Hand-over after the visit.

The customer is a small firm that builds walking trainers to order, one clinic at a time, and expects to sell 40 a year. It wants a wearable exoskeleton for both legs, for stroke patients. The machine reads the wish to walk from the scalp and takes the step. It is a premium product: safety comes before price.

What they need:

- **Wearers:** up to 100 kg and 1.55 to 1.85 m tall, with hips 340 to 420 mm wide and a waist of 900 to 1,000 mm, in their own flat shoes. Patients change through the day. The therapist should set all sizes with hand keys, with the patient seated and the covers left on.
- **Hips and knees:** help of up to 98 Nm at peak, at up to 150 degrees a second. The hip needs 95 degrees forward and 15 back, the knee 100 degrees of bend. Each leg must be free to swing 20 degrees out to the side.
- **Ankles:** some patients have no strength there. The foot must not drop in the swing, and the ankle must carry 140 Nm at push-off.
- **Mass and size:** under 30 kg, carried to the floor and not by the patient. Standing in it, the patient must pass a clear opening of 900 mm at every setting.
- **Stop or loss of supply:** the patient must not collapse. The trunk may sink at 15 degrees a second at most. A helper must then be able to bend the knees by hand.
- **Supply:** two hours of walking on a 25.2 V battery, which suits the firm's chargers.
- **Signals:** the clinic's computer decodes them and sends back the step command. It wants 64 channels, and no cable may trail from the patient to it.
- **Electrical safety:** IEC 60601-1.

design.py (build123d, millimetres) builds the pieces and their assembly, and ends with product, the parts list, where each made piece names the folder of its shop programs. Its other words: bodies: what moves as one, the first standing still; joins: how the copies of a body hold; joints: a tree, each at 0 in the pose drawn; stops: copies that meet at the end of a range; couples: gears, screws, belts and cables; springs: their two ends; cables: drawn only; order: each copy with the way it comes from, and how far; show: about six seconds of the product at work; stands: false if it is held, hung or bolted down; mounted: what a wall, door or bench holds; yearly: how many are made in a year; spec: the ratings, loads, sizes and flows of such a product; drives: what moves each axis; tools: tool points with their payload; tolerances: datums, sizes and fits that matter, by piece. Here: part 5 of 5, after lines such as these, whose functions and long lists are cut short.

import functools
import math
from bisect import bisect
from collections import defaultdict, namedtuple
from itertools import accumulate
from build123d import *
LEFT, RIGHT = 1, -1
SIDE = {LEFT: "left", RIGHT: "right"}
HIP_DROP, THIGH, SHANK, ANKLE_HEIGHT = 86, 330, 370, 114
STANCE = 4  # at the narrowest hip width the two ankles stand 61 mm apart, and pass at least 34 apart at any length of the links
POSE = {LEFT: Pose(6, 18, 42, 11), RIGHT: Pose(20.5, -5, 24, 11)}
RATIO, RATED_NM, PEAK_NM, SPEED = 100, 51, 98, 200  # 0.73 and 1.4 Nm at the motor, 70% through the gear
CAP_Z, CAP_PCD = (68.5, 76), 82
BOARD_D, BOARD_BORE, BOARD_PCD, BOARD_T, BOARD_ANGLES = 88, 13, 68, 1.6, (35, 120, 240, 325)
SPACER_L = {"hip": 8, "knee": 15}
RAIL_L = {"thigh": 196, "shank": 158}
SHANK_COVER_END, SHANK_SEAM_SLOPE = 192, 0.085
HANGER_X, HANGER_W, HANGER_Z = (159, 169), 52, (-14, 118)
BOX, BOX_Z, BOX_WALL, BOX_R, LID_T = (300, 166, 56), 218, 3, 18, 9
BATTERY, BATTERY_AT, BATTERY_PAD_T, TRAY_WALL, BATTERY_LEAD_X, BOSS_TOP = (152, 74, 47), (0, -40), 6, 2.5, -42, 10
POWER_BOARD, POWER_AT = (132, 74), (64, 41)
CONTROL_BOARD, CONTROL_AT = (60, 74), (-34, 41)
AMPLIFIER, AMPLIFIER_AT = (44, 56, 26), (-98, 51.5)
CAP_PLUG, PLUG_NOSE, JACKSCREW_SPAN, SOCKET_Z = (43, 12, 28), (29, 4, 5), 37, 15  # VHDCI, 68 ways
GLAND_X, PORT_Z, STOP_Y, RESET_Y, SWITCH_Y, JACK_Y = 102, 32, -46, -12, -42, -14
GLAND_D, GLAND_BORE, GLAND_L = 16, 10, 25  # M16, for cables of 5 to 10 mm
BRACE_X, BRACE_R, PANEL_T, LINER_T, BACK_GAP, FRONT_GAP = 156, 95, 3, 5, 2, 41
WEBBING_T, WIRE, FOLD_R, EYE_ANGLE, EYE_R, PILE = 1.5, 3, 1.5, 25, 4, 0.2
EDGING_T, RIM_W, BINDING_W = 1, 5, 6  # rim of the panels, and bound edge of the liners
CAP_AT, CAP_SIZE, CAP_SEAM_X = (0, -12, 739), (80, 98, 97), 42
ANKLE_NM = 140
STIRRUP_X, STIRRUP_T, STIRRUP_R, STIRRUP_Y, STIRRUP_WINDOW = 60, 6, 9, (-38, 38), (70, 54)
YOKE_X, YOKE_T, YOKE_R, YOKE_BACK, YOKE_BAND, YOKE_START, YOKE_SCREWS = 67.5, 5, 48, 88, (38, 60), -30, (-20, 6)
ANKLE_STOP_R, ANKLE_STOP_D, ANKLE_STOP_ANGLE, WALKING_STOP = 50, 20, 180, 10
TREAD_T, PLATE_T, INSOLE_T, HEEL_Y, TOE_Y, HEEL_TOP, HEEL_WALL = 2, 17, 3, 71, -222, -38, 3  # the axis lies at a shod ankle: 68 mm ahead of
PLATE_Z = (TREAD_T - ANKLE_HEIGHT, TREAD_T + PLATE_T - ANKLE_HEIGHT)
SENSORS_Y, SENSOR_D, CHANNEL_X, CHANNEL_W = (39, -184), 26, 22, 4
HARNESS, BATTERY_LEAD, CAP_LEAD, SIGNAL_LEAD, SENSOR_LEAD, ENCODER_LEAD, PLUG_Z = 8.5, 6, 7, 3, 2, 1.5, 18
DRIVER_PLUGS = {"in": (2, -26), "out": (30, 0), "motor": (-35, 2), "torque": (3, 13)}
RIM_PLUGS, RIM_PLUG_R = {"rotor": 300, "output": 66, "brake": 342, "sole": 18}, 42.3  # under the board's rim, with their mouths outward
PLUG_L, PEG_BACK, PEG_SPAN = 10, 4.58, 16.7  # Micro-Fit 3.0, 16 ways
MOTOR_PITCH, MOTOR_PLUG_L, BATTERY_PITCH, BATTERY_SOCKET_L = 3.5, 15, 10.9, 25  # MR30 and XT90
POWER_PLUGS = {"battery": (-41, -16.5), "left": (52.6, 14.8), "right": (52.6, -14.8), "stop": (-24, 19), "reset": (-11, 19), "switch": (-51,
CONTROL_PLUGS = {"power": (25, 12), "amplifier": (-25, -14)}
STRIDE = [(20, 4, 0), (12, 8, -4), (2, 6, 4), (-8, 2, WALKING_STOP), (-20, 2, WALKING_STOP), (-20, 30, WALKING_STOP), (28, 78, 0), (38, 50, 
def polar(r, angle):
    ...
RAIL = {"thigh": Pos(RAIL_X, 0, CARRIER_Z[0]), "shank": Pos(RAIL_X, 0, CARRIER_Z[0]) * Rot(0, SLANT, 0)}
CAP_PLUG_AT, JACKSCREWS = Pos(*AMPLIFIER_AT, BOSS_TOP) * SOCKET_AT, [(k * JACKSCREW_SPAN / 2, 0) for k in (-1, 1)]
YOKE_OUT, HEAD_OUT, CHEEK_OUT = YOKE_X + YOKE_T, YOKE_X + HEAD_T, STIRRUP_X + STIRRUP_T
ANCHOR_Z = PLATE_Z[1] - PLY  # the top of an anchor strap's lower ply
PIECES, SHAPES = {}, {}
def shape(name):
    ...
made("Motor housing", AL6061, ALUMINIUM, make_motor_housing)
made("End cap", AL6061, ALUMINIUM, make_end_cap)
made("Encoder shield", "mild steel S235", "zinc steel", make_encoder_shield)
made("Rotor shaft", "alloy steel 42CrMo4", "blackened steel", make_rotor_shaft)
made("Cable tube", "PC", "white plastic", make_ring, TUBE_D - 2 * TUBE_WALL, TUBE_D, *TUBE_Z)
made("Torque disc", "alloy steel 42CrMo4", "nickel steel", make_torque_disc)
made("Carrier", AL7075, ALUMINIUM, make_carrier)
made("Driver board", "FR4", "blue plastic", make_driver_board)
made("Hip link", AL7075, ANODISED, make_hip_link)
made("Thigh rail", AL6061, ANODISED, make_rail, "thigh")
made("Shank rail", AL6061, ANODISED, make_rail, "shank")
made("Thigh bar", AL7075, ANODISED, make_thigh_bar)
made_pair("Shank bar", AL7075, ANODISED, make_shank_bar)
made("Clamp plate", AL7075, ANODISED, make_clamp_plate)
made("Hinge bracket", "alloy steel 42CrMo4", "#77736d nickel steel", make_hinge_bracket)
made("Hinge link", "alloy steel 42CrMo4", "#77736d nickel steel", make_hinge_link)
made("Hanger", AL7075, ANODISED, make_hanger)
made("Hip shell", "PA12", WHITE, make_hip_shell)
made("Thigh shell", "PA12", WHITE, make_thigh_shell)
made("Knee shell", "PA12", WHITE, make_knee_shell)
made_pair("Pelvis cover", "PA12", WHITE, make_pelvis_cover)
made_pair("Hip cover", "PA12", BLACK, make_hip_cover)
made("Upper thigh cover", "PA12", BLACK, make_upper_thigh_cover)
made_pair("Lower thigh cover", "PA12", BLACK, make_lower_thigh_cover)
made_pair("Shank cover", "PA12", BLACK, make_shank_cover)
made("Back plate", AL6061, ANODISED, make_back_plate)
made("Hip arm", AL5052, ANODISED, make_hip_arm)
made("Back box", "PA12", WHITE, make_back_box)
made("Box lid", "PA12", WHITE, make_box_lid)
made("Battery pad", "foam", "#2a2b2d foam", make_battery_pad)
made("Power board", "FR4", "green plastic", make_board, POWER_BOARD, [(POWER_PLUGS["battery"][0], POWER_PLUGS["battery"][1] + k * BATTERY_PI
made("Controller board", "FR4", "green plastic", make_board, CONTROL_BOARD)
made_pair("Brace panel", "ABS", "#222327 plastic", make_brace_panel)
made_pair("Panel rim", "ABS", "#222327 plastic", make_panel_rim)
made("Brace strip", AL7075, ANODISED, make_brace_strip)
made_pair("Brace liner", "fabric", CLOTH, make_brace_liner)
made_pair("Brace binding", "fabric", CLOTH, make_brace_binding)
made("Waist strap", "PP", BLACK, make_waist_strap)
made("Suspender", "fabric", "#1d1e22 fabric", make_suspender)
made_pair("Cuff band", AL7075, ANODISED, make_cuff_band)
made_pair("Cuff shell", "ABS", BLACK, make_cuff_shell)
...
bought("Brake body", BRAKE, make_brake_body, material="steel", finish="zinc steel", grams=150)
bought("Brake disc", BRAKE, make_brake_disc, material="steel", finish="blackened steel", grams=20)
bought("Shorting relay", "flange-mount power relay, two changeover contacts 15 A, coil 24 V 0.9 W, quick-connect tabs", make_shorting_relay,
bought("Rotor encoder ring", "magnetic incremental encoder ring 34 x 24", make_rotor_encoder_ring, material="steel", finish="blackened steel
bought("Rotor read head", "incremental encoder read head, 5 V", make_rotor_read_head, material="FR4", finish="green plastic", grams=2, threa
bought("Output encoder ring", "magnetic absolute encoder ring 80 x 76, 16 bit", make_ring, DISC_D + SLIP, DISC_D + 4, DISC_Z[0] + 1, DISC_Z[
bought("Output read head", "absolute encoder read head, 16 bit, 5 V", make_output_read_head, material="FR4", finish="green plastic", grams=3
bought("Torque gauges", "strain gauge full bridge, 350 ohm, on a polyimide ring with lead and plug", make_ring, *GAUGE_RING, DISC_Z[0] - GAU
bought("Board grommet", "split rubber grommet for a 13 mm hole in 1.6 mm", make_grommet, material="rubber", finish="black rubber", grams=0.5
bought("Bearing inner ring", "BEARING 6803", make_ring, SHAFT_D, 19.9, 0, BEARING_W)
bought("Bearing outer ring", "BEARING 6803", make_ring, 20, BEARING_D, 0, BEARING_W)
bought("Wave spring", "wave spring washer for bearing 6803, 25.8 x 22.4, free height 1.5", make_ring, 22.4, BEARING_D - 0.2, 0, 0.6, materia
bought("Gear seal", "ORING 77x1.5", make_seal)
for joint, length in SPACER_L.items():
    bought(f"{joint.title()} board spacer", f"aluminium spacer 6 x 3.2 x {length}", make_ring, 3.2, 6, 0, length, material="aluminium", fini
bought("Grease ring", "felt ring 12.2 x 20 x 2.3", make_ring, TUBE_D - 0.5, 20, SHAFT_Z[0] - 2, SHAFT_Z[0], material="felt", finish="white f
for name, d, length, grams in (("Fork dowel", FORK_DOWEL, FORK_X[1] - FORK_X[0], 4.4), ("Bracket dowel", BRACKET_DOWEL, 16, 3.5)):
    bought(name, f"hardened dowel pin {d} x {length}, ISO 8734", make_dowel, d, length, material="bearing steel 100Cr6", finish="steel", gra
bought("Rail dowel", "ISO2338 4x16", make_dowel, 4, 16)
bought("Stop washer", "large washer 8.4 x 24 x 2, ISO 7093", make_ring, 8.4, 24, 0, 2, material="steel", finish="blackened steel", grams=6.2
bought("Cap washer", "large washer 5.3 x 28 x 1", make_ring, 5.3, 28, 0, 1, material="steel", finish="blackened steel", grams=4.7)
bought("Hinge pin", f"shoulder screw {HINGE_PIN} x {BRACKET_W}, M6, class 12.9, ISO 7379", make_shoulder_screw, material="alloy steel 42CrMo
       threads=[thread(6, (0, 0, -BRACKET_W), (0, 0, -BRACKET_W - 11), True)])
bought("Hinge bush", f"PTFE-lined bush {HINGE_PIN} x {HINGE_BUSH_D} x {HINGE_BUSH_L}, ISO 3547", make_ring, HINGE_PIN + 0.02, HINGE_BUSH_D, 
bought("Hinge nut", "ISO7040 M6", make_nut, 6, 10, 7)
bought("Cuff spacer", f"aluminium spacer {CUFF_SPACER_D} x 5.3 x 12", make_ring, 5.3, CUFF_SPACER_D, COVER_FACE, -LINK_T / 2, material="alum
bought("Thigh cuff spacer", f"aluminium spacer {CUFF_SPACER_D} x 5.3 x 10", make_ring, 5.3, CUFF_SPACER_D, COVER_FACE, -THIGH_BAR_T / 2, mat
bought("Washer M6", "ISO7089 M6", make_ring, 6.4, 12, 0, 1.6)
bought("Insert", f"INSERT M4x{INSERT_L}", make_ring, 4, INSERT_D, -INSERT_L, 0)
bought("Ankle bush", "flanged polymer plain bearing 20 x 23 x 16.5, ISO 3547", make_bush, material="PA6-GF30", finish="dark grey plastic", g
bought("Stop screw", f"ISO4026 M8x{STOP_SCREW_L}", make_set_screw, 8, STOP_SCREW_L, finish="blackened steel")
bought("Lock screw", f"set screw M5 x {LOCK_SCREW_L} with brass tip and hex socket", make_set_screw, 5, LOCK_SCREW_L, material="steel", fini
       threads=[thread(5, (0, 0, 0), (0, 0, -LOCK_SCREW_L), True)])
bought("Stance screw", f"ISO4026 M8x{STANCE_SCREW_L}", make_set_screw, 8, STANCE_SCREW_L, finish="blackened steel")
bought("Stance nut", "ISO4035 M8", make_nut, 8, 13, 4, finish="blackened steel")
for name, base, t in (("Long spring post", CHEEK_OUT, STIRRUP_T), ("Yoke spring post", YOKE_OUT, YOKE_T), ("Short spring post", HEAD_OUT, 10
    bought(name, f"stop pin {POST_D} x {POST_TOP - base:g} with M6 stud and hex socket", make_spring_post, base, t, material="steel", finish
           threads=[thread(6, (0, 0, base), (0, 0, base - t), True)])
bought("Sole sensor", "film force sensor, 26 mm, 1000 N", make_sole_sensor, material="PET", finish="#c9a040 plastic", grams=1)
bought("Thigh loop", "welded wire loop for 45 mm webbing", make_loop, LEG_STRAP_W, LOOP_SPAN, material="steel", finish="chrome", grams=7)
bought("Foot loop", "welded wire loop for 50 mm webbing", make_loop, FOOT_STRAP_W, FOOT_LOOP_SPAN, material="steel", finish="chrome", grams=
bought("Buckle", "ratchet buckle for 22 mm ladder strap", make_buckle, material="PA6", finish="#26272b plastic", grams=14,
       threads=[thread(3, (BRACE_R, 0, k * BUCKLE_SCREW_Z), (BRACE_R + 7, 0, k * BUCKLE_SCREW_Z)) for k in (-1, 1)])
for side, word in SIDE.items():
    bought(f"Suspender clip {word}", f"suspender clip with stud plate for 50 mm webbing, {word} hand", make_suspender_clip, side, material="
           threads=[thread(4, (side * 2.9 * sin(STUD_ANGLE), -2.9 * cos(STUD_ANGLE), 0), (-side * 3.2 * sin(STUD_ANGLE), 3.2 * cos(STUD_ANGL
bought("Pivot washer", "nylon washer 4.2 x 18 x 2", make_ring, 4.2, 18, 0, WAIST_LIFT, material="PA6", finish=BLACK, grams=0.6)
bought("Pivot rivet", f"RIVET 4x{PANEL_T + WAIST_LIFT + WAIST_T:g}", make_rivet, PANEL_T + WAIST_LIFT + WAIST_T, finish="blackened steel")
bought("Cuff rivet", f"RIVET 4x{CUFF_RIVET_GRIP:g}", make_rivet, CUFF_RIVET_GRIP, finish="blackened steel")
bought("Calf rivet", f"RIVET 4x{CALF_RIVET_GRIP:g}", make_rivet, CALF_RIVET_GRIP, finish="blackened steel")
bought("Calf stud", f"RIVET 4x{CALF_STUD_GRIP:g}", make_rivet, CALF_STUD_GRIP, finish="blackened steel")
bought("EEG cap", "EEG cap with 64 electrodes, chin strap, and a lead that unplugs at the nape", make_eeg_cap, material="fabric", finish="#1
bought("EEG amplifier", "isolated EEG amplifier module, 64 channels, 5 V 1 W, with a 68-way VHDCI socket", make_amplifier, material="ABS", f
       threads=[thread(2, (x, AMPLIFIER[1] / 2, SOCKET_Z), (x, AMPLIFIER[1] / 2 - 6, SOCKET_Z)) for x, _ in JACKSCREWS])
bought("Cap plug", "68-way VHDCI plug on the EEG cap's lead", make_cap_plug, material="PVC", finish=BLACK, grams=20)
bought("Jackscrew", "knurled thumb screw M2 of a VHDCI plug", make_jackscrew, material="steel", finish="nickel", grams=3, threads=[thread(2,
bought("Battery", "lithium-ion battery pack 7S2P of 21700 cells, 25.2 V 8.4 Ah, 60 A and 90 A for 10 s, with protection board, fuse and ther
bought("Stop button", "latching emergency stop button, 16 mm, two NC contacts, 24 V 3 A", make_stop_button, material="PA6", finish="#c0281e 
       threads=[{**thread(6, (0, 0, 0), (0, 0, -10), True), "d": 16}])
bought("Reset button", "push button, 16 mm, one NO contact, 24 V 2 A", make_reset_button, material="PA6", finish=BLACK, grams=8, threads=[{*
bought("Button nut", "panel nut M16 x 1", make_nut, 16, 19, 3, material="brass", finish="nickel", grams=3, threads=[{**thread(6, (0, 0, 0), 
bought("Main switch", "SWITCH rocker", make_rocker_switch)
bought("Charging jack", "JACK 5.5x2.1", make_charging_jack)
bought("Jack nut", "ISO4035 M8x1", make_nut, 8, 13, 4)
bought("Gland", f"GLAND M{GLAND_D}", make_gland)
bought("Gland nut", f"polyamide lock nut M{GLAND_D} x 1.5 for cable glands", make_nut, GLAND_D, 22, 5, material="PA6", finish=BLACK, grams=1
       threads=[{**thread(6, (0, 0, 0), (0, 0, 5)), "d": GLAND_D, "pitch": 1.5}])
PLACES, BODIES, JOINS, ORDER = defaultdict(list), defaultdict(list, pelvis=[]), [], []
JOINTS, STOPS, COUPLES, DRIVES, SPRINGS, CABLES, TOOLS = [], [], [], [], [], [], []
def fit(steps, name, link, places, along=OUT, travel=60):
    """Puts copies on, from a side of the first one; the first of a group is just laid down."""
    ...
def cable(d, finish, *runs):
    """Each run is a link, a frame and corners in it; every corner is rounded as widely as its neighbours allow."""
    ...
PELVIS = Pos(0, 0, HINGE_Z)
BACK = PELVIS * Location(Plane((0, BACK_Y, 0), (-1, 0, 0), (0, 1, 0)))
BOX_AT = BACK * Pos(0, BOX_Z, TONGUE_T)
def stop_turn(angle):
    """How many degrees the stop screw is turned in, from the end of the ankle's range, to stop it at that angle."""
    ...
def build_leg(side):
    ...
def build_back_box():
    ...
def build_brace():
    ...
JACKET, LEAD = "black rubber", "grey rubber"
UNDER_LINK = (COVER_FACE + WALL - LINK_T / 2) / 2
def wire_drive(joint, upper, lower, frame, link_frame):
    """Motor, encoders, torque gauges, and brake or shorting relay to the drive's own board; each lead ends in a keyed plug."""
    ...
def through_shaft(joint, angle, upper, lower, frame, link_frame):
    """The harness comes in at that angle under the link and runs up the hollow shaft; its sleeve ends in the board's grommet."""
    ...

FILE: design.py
def wire_leg(side, frames, arm, hip, thigh, sleeve, shank, lower, foot):
    rearward = lambda *points: [(x, side * y, z) for x, y, z in points]
    outboard = lambda *points: [(side * x, y, z) for x, y, z in points]
    gland, outlet = -side * GLAND_X, Vector(POWER_AT) + Vector(POWER_PLUGS[SIDE[side]])
    beside = (BRACE_X + EDGING_T + HANGER_X[1]) / 2  # between brace and hip arm
    in_box = {LEFT: [(outlet.X, outlet.Y, 52), (gland, outlet.Y, 52), (gland, -4, 52), (gland, -52, PORT_Z)], RIGHT: [(outlet.X, outlet.Y, 52), (gland, -40, PORT_Z)]}[side]
    cable(HARNESS, JACKET, ("pelvis", BOX_AT, (outlet.X, outlet.Y, PLUG_Z), *in_box, (gland, -BOX[1] / 2 - GLAND_L, PORT_Z)),
          ("pelvis", PELVIS, *outboard((GLAND_X, 160, -12))), (arm, PELVIS, *outboard((beside, 172, -12), (beside, 120, 28), (beside, 92, 78), (beside, 13, 78), (beside + 1, 13, 22))),
          (hip, frames.hip, *rearward((-68, 33, UNDER_LINK), (*polar(57, 150), UNDER_LINK))), *through_shaft("hip", side * 150, hip, thigh, frames.thigh, frames.hip))
    top, (x, y) = CAP_Z[1] + SPACER_L["hip"] + BOARD_T + 5, DRIVER_PLUGS["out"]
    cable(HARNESS, JACKET, (thigh, frames.thigh, (x, y, top), (x + PLUG_L + 14, y, top), *rearward((67, -6, 65), (100, -3, 59), (108, -10, 24), (131, -5, 21))),
          (sleeve, frames.thigh, *rearward((167, -1, 26), (185, -29, 23), (231, -27, 26), (239, 28, 24), (165, 29, 27), (167, -30, 42), (212, -28, 38), (233, -41, 19), (248, -39, UNDER_LINK),
                                           (THIGH - 57, -33, UNDER_LINK))),
          *through_shaft("knee", side * 210, sleeve, shank, frames.shank, frames.knee))
    wire_drive("hip", hip, thigh, frames.thigh, frames.hip)
    wire_drive("knee", sleeve, shank, frames.shank, frames.knee)
    on_rail, under, channel, sunk = frames.shank * RAIL["shank"], CAP_Z[1] + SPACER_L["knee"] - 1.5, PLATE_Z[1] - 1.7, ANCHOR_Z - WEBBING_T - 1.4
    cable(SENSOR_LEAD, JACKET, (shank, frames.shank, (*polar(RIM_PLUG_R, RIM_PLUGS["sole"]), under), (*polar(53, RIM_PLUGS["sole"]), under), (72, 14, 54)),
          (shank, on_rail, *rearward((30, 12, 30), (72, 16, 28), (72, -18, 25), (36, -18, 22), (36, 12, 19), (110, 12, 9))),
          (lower, on_rail, *rearward((RAIL_L["shank"] + 2, 12, 5), (RAIL_L["shank"] + 16, 12, -4.5), (SHANK_COVER_END + 14, 12, -4.5))),
          (lower, frames.ankle, *outboard((HEAD_OUT + 2, 23, YOKE_BAND[1] + 26), (YOKE_OUT, 23, YOKE_BAND[1] + 6), (YOKE_OUT, 23, 18))),
          (foot, frames.foot, *outboard((CHEEK_OUT - 1, 32, -14), (CHEEK_OUT - 2, 38, HEEL_TOP), (52, HEEL_Y, channel + 16), (CHANNEL_X, HEEL_Y + 20, channel), (CHANNEL_X, HEEL_Y, channel),
                                        (CHANNEL_X, SENSORS_Y[0] + 2, channel), (SENSOR_D / 2 + 1, SENSORS_Y[0] + 2, channel))))
    cable(SENSOR_LEAD, JACKET, (foot, frames.foot, *outboard((SENSOR_D / 2 + 1, SENSORS_Y[0] - 2, channel), (CHANNEL_X, SENSORS_Y[0] - 2, channel), (CHANNEL_X, STIRRUP_Y[0] - 1, channel), (CHANNEL_X, STIRRUP_Y[0] - 8, sunk),
                                                             (CHANNEL_X, SENSORS_Y[1] + 16, sunk), (CHANNEL_X, SENSORS_Y[1] + 8, channel), (CHANNEL_X, SENSORS_Y[1], channel), (SENSOR_D / 2 + 1, SENSORS_Y[1], channel))))


def wire_box():
    power = lambda name, z=PLUG_Z: (POWER_AT[0] + POWER_PLUGS[name][0], POWER_AT[1] + POWER_PLUGS[name][1], z)
    control = lambda name, z=PLUG_Z: (CONTROL_AT[0] + CONTROL_PLUGS[name][0], CONTROL_AT[1] + CONTROL_PLUGS[name][1], z)
    lay_in = lambda d, finish, *points: cable(d, finish, ("pelvis", BOX_AT, *points))
    wall = BOX[0] / 2
    x, y, z = power("battery", BOSS_TOP + BOARD_T + 5.5)
    lay_in(BATTERY_LEAD, "red rubber", (BATTERY_LEAD_X, BATTERY_AT[1] + BATTERY[1] / 2, z), (BATTERY_LEAD_X, y, z), (x - BATTERY_SOCKET_L, y, z))
    lay_in(SIGNAL_LEAD, "yellow rubber", (wall - 30, STOP_Y, PORT_Z), (108, STOP_Y, PORT_Z), (108, -20, 24), (88, 8, 36), (power("stop")[0], 8, 40), power("stop", 40), power("stop"))
    lay_in(SIGNAL_LEAD, LEAD, (wall - 20, RESET_Y, PORT_Z), (114, RESET_Y, PORT_Z), (92, 16, 36), (power("reset")[0], 16, 40), power("reset", 40), power("reset"))
    x, y, _ = power("switch")
    for k in (-1, 1):  # to the main switch and back
        turn, pin = -108 - 1.5 * k, x + 1.25 * k
        lay_in(SENSOR_LEAD, LEAD, (17 - wall, SWITCH_Y + 2.5 * k, PORT_Z), (turn, SWITCH_Y + 2.5 * k, PORT_Z), (turn, -12, 44 + 1.2 * k), (turn, y, 44 + 1.2 * k), (pin, y, 44 + 1.2 * k), (pin, y, PLUG_Z))
    lay_in(SIGNAL_LEAD, "red rubber", (13 - wall, JACK_Y, PORT_Z), (-122, JACK_Y, PORT_Z), (-122, 6, 50), (-122, power("charge")[1], 50), power("charge", 50), power("charge"))
    lay_in(SIGNAL_LEAD, LEAD, power("controller"), power("controller", 30), control("power", 30), control("power"))
    lay_in(SIGNAL_LEAD, LEAD, control("amplifier"), control("amplifier", 30), (AMPLIFIER_AT[0] + AMPLIFIER[0] / 2, control("amplifier")[1], 30))
    cable(CAP_LEAD, JACKET, ("pelvis", BOX_AT * CAP_PLUG_AT, (0, 0, CAP_PLUG[2] + CAP_PLUG[1]), (0, 0, 90)),
          ("pelvis", PELVIS, (0, 140, 500)), ("pelvis", PELVIS * Pos(*CAP_AT), (0, 90, -130), (0, 74, -80)))


fit(ORDER, "Back plate", "pelvis", BACK)
for leg in SIDE:
    build_leg(leg)
build_brace()
build_back_box()
wire_box()


def leg_at(side, beat):
    return {f"{SIDE[side]} {joint}": angle - getattr(POSE[side], joint) for joint, angle in zip(("hip", "knee", "ankle"), STRIDE[beat % len(STRIDE)])}


def gait(beat):
    """The legs are half a stride apart."""
    return {**leg_at(RIGHT, beat), **leg_at(LEFT, beat + len(STRIDE) // 2)}


def copies(name):
    return [place * shape(name) for place in PLACES[name]]


if __name__ == "__main__":
    assembly = Compound(children=[
        *copies("Motor housing"),  # Motor housing
        *copies("End cap"),  # End cap
        *copies("Encoder shield"),  # Encoder shield
        *copies("Rotor shaft"),  # Rotor shaft
        *copies("Cable tube"),  # Cable tube
        *copies("Torque disc"),  # Torque disc
        *copies("Carrier"),  # Carrier
        *copies("Driver board"),  # Driver board
        *copies("Hip link"),  # Hip link
        *copies("Thigh rail"),  # Thigh rail
        *copies("Shank rail"),  # Shank rail
        *copies("Thigh bar"),  # Thigh bar
        *copies("Shank bar left"),  # Shank bar left
        *copies("Shank bar right"),  # Shank bar right
        *copies("Clamp plate"),  # Clamp plate
        *copies("Hinge bracket"),  # Hinge bracket
        *copies("Hinge link"),  # Hinge link
        *copies("Hanger"),  # Hanger
        *copies("Hip shell"),  # Hip shell
        *copies("Thigh shell"),  # Thigh shell
        *copies("Knee shell"),  # Knee shell
        *copies("Pelvis cover left"),  # Pelvis cover left
        *copies("Pelvis cover right"),  # Pelvis cover right
        *copies("Hip cover left"),  # Hip cover left
        *copies("Hip cover right"),  # Hip cover right
        *copies("Upper thigh cover"),  # Upper thigh cover
        *copies("Lower thigh cover left"),  # Lower thigh cover left
        *copies("Lower thigh cover right"),  # Lower thigh cover right
        *copies("Shank cover left"),  # Shank cover left
        *copies("Shank cover right"),  # Shank cover right
        *copies("Back plate"),  # Back plate
        *copies("Hip arm"),  # Hip arm
        *copies("Back box"),  # Back box
        *copies("Box lid"),  # Box lid
        *copies("Battery pad"),  # Battery pad
        *copies("Power board"),  # Power board
        *copies("Controller board"),  # Controller board
        *copies("Brace panel left"),  # Brace panel left
        *copies("Brace panel right"),  # Brace panel right
        *copies("Panel rim left"),  # Panel rim left
        *copies("Panel rim right"),  # Panel rim right
        *copies("Brace strip"),  # Brace strip
        *copies("Brace liner left"),  # Brace liner left
        *copies("Brace liner right"),  # Brace liner right
        *copies("Brace binding left"),  # Brace binding left
        *copies("Brace binding right"),  # Brace binding right
        *copies("Waist strap"),  # Waist strap
        *copies("Suspender"),  # Suspender
        *copies("Cuff band left"),  # Cuff band left
        *copies("Cuff band right"),  # Cuff band right
        *copies("Cuff shell left"),  # Cuff shell left
        *copies("Cuff shell right"),  # Cuff shell right
        *copies("Cuff liner left"),  # Cuff liner left
        *copies("Cuff liner right"),  # Cuff liner right
        *copies("Cuff binding left"),  # Cuff binding left
        *copies("Cuff binding right"),  # Cuff binding right
        *copies("Rear thigh strap"),  # Rear thigh strap
        *copies("Front thigh strap"),  # Front thigh strap
        *copies("Calf frame left"),  # Calf frame left
        *copies("Calf frame right"),  # Calf frame right
        *copies("Calf fitting"),  # Calf fitting
        *copies("Calf upright left"),  # Calf upright left
        *copies("Calf upright right"),  # Calf upright right
        *copies("Calf strap"),  # Calf strap
        *copies("Calf pad"),  # Calf pad
        *copies("Calf flap"),  # Calf flap
        *copies("Yoke left"),  # Yoke left
        *copies("Yoke right"),  # Yoke right
        *copies("Stirrup left"),  # Stirrup left
        *copies("Stirrup right"),  # Stirrup right
        *copies("Sole plate"),  # Sole plate
        *copies("Ankle pin"),  # Ankle pin
        *copies("Ankle stop pin"),  # Ankle stop pin
        *copies("Ankle cap"),  # Ankle cap
        *copies("Ankle housing left"),  # Ankle housing left
        *copies("Ankle housing right"),  # Ankle housing right
        *copies("Ankle spring"),  # Ankle spring
        *copies("Footplate left"),  # Footplate left
        *copies("Footplate right"),  # Footplate right
        *copies("Tread left"),  # Tread left
        *copies("Tread right"),  # Tread right
        *copies("Insole left"),  # Insole left
        *copies("Insole right"),  # Insole right
        *copies("Anchor strap"),  # Anchor strap
        *copies("Anchor strip"),  # Anchor strip
        *copies("Foot strap"),  # Foot strap
        *copies("Gear ring"),  # Gear ring
        *copies("Flexspline"),  # Flexspline
        *copies("Wave generator"),  # Wave generator
        *copies("Stator"),  # Stator
        *copies("Rotor"),  # Rotor
        *copies("Brake body"),  # Brake body
        *copies("Brake disc"),  # Brake disc
        *copies("Shorting relay"),  # Shorting relay
        *copies("Rotor encoder ring"),  # Rotor encoder ring
        *copies("Rotor read head"),  # Rotor read head
        *copies("Output encoder ring"),  # Output encoder ring
        *copies("Output read head"),  # Output read head
        *copies("Torque gauges"),  # Torque gauges
        *copies("Board grommet"),  # Board grommet
        *copies("Bearing inner ring"),  # Bearing inner ring
        *copies("Bearing outer ring"),  # Bearing outer ring

        *copies("Wave spring"),  # Wave spring
        *copies("Gear seal"),  # Gear seal
        *copies("Hip board spacer"),  # Hip board spacer
        *copies("Knee board spacer"),  # Knee board spacer
        *copies("Grease ring"),  # Grease ring
        *copies("Fork dowel"),  # Fork dowel
        *copies("Bracket dowel"),  # Bracket dowel
        *copies("Rail dowel"),  # Rail dowel
        *copies("Stop washer"),  # Stop washer
        *copies("Cap washer"),  # Cap washer
        *copies("Hinge pin"),  # Hinge pin
        *copies("Hinge bush"),  # Hinge bush
        *copies("Hinge nut"),  # Hinge nut
        *copies("Cuff spacer"),  # Cuff spacer
        *copies("Thigh cuff spacer"),  # Thigh cuff spacer
        *copies("Washer M6"),  # Washer M6
        *copies("Insert"),  # Insert
        *copies("Ankle bush"),  # Ankle bush
        *copies("Stop screw"),  # Stop screw
        *copies("Lock screw"),  # Lock screw
        *copies("Stance screw"),  # Stance screw
        *copies("Stance nut"),  # Stance nut
        *copies("Long spring post"),  # Long spring post
        *copies("Yoke spring post"),  # Yoke spring post
        *copies("Short spring post"),  # Short spring post
        *copies("Sole sensor"),  # Sole sensor
        *copies("Thigh loop"),  # Thigh loop
        *copies("Foot loop"),  # Foot loop
        *copies("Buckle"),  # Buckle
        *copies("Suspender clip left"),  # Suspender clip left
        *copies("Suspender clip right"),  # Suspender clip right
        *copies("Pivot washer"),  # Pivot washer
        *copies("Pivot rivet"),  # Pivot rivet
        *copies("Cuff rivet"),  # Cuff rivet
        *copies("Calf rivet"),  # Calf rivet
        *copies("Calf stud"),  # Calf stud
        *copies("EEG cap"),  # EEG cap
        *copies("EEG amplifier"),  # EEG amplifier
        *copies("Cap plug"),  # Cap plug
        *copies("Jackscrew"),  # Jackscrew
        *copies("Battery"),  # Battery
        *copies("Stop button"),  # Stop button
        *copies("Reset button"),  # Reset button
        *copies("Button nut"),  # Button nut
        *copies("Main switch"),  # Main switch
        *copies("Charging jack"),  # Charging jack
        *copies("Jack nut"),  # Jack nut
        *copies("Gland"),  # Gland
        *copies("Gland nut"),  # Gland nut
        *copies("Cap screw M6x20"),  # Cap screw M6x20
        *copies("Button screw M8x20"),  # Button screw M8x20
        *copies("Button screw M4x16"),  # Button screw M4x16
        *copies("Button screw M6x20"),  # Button screw M6x20
        *copies("Cap screw M2x8"),  # Cap screw M2x8
        *copies("Cap screw M3x12"),  # Cap screw M3x12
        *copies("Cap screw M5x25"),  # Cap screw M5x25
        *copies("Cap screw M5x16"),  # Cap screw M5x16
        *copies("Cap screw M4x35"),  # Cap screw M4x35
        *copies("Cap screw M2.5x10"),  # Cap screw M2.5x10
        *copies("Button screw M3x16"),  # Button screw M3x16
        *copies("Button screw M3x20"),  # Button screw M3x20
        *copies("Countersunk screw M5x16"),  # Countersunk screw M5x16
        *copies("Countersunk screw M3x16"),  # Countersunk screw M3x16
        *copies("Countersunk screw M4x8"),  # Countersunk screw M4x8
        *copies("Button screw M8x16"),  # Button screw M8x16
        *copies("Button screw M5x16"),  # Button screw M5x16
        *copies("Countersunk screw M6x16"),  # Countersunk screw M6x16
        *copies("Cap screw M4x30"),  # Cap screw M4x30
        *copies("Tapping screw 2.9x9.5"),  # Tapping screw 2.9x9.5
        *copies("Tapping screw 2.9x13"),  # Tapping screw 2.9x13
        *copies("Button screw M5x25"),  # Button screw M5x25
        *copies("Button screw M5x12"),  # Button screw M5x12
        *copies("Button screw M3x8"),  # Button screw M3x8
        *copies("Button screw M4x6"),  # Button screw M4x6
        *copies("Button screw M5x10"),  # Button screw M5x10
        *copies("Button screw M4x12"),  # Button screw M4x12
    ])

product = {
    "name": "Brain-controlled lower-limb rehabilitation exoskeleton",
    "yearly": 40,
    "pieces": PIECES,
    "bodies": dict(BODIES),
    "joins": JOINS,
    "joints": JOINTS,
    "stops": STOPS,
    "couples": COUPLES,
    "drives": DRIVES,
    "tools": TOOLS,
    "springs": SPRINGS,
    "tolerances": {"together": [["Hip link", "Hinge link"]]},
    # Battery: 25.2 V, 60 A and 90 A for 10 s, by an XT90 plug; the four motors take 44 A rated and 84 A at peak, walking about 4 A.
    # Drive rail: through two 50 A relays in series, with a precharge resistor across the second and a chopper that burns braking energy (on at 32.8 V, off at 31.4 V, clear of a full pack's 29.4 V; with a thermal fuse); a 25 A fuse for each leg.
    # Stop circuit: each contact of the stop button feeds one relay through a self-holding relay, which only the reset button pulls in again; the controller can drop all three.
    # Brake rail: 25.2 V, 0.6 A, from behind stop button and self-holding relay. It has no path from the drive rail, so a stop applies both knee brakes and drops both hips' shorting relays, whatever motors and software do.
    # Logic rail: 25.2 V, 2 A fuse, through the main switch; it stays on at a stop, and gives 5 V and 3.3 V on each board.
    # A harness (drive rail 2 x 6 cores of 0.75 mm2, 7 A a contact at a leg's peak of 42 A; logic rail, brake rail, CAN) runs from the power board to each hip's driver board, and on to the knee's;
    # its crimped terminals go into the plug housings after it is drawn through the glands and the hollow shafts. The CAN bus ends at the two knees, whose terminators are switched on.
    # Each driver board: three half bridges and two phase shunts for its motor (11 A rated, 21 A peak, MR30 plug), inputs for rotor encoder, output encoder and torque gauges;
    # at the knee also the brake's output (0.25 A) and the two sole sensors' inputs.
    # At the hip that output holds the shorting relay open (0.04 A). At a stop, switched off or with the battery tripped, its two resting contacts join the three phases, which needs no supply:
    # a trunk that leans with 70 Nm then sinks at under 10 degrees a second, with 4 A in each motor.
    # Controller board: logic rail, CAN and the relays' two lines from the power board, motion sensor on board, serial lead to the EEG amplifier, which has the cap's lead;
    # its Wi-Fi module streams the EEG to the therapist's computer, which decodes it and sends back the step command.
    "cables": CABLES,
    "order": ORDER,
    "show": [{"move": {f"{word} {joint}": lift for word in SIDE.values() for joint, lift in (("hip", 25), ("knee", 12))}, "seconds": 0.5},
             {"move": {**leg_at(LEFT, -1), **leg_at(RIGHT, -1), **{f"{word} hip sideways": STANCE - POSE[side].sideways for side, word in SIDE.items()},
                       **{f"{word} ankle stop": stop_turn(WALKING_STOP) for word in SIDE.values()}}, "seconds": 1},
             *[{"move": {**leg_at(LEFT, -2), **leg_at(RIGHT, beat)}, "seconds": 0.4} for beat in range(2)],
             *[{"move": gait(beat), "seconds": 0.4} for beat in range(2, 14)]],
    "stands": False,
    "mounted": ["Back plate-1", "EEG cap-1"],
    "spec": {"grams": 26900,
             "volts": 25.2, "run_hours": 2,
             "loads": [{"joint": drive["joint"], "newton_metres": PEAK_NM} for drive in DRIVES] + [{"joint": f"{word} ankle", "newton_metres": ANKLE_NM} for word in SIDE.values()]},
}
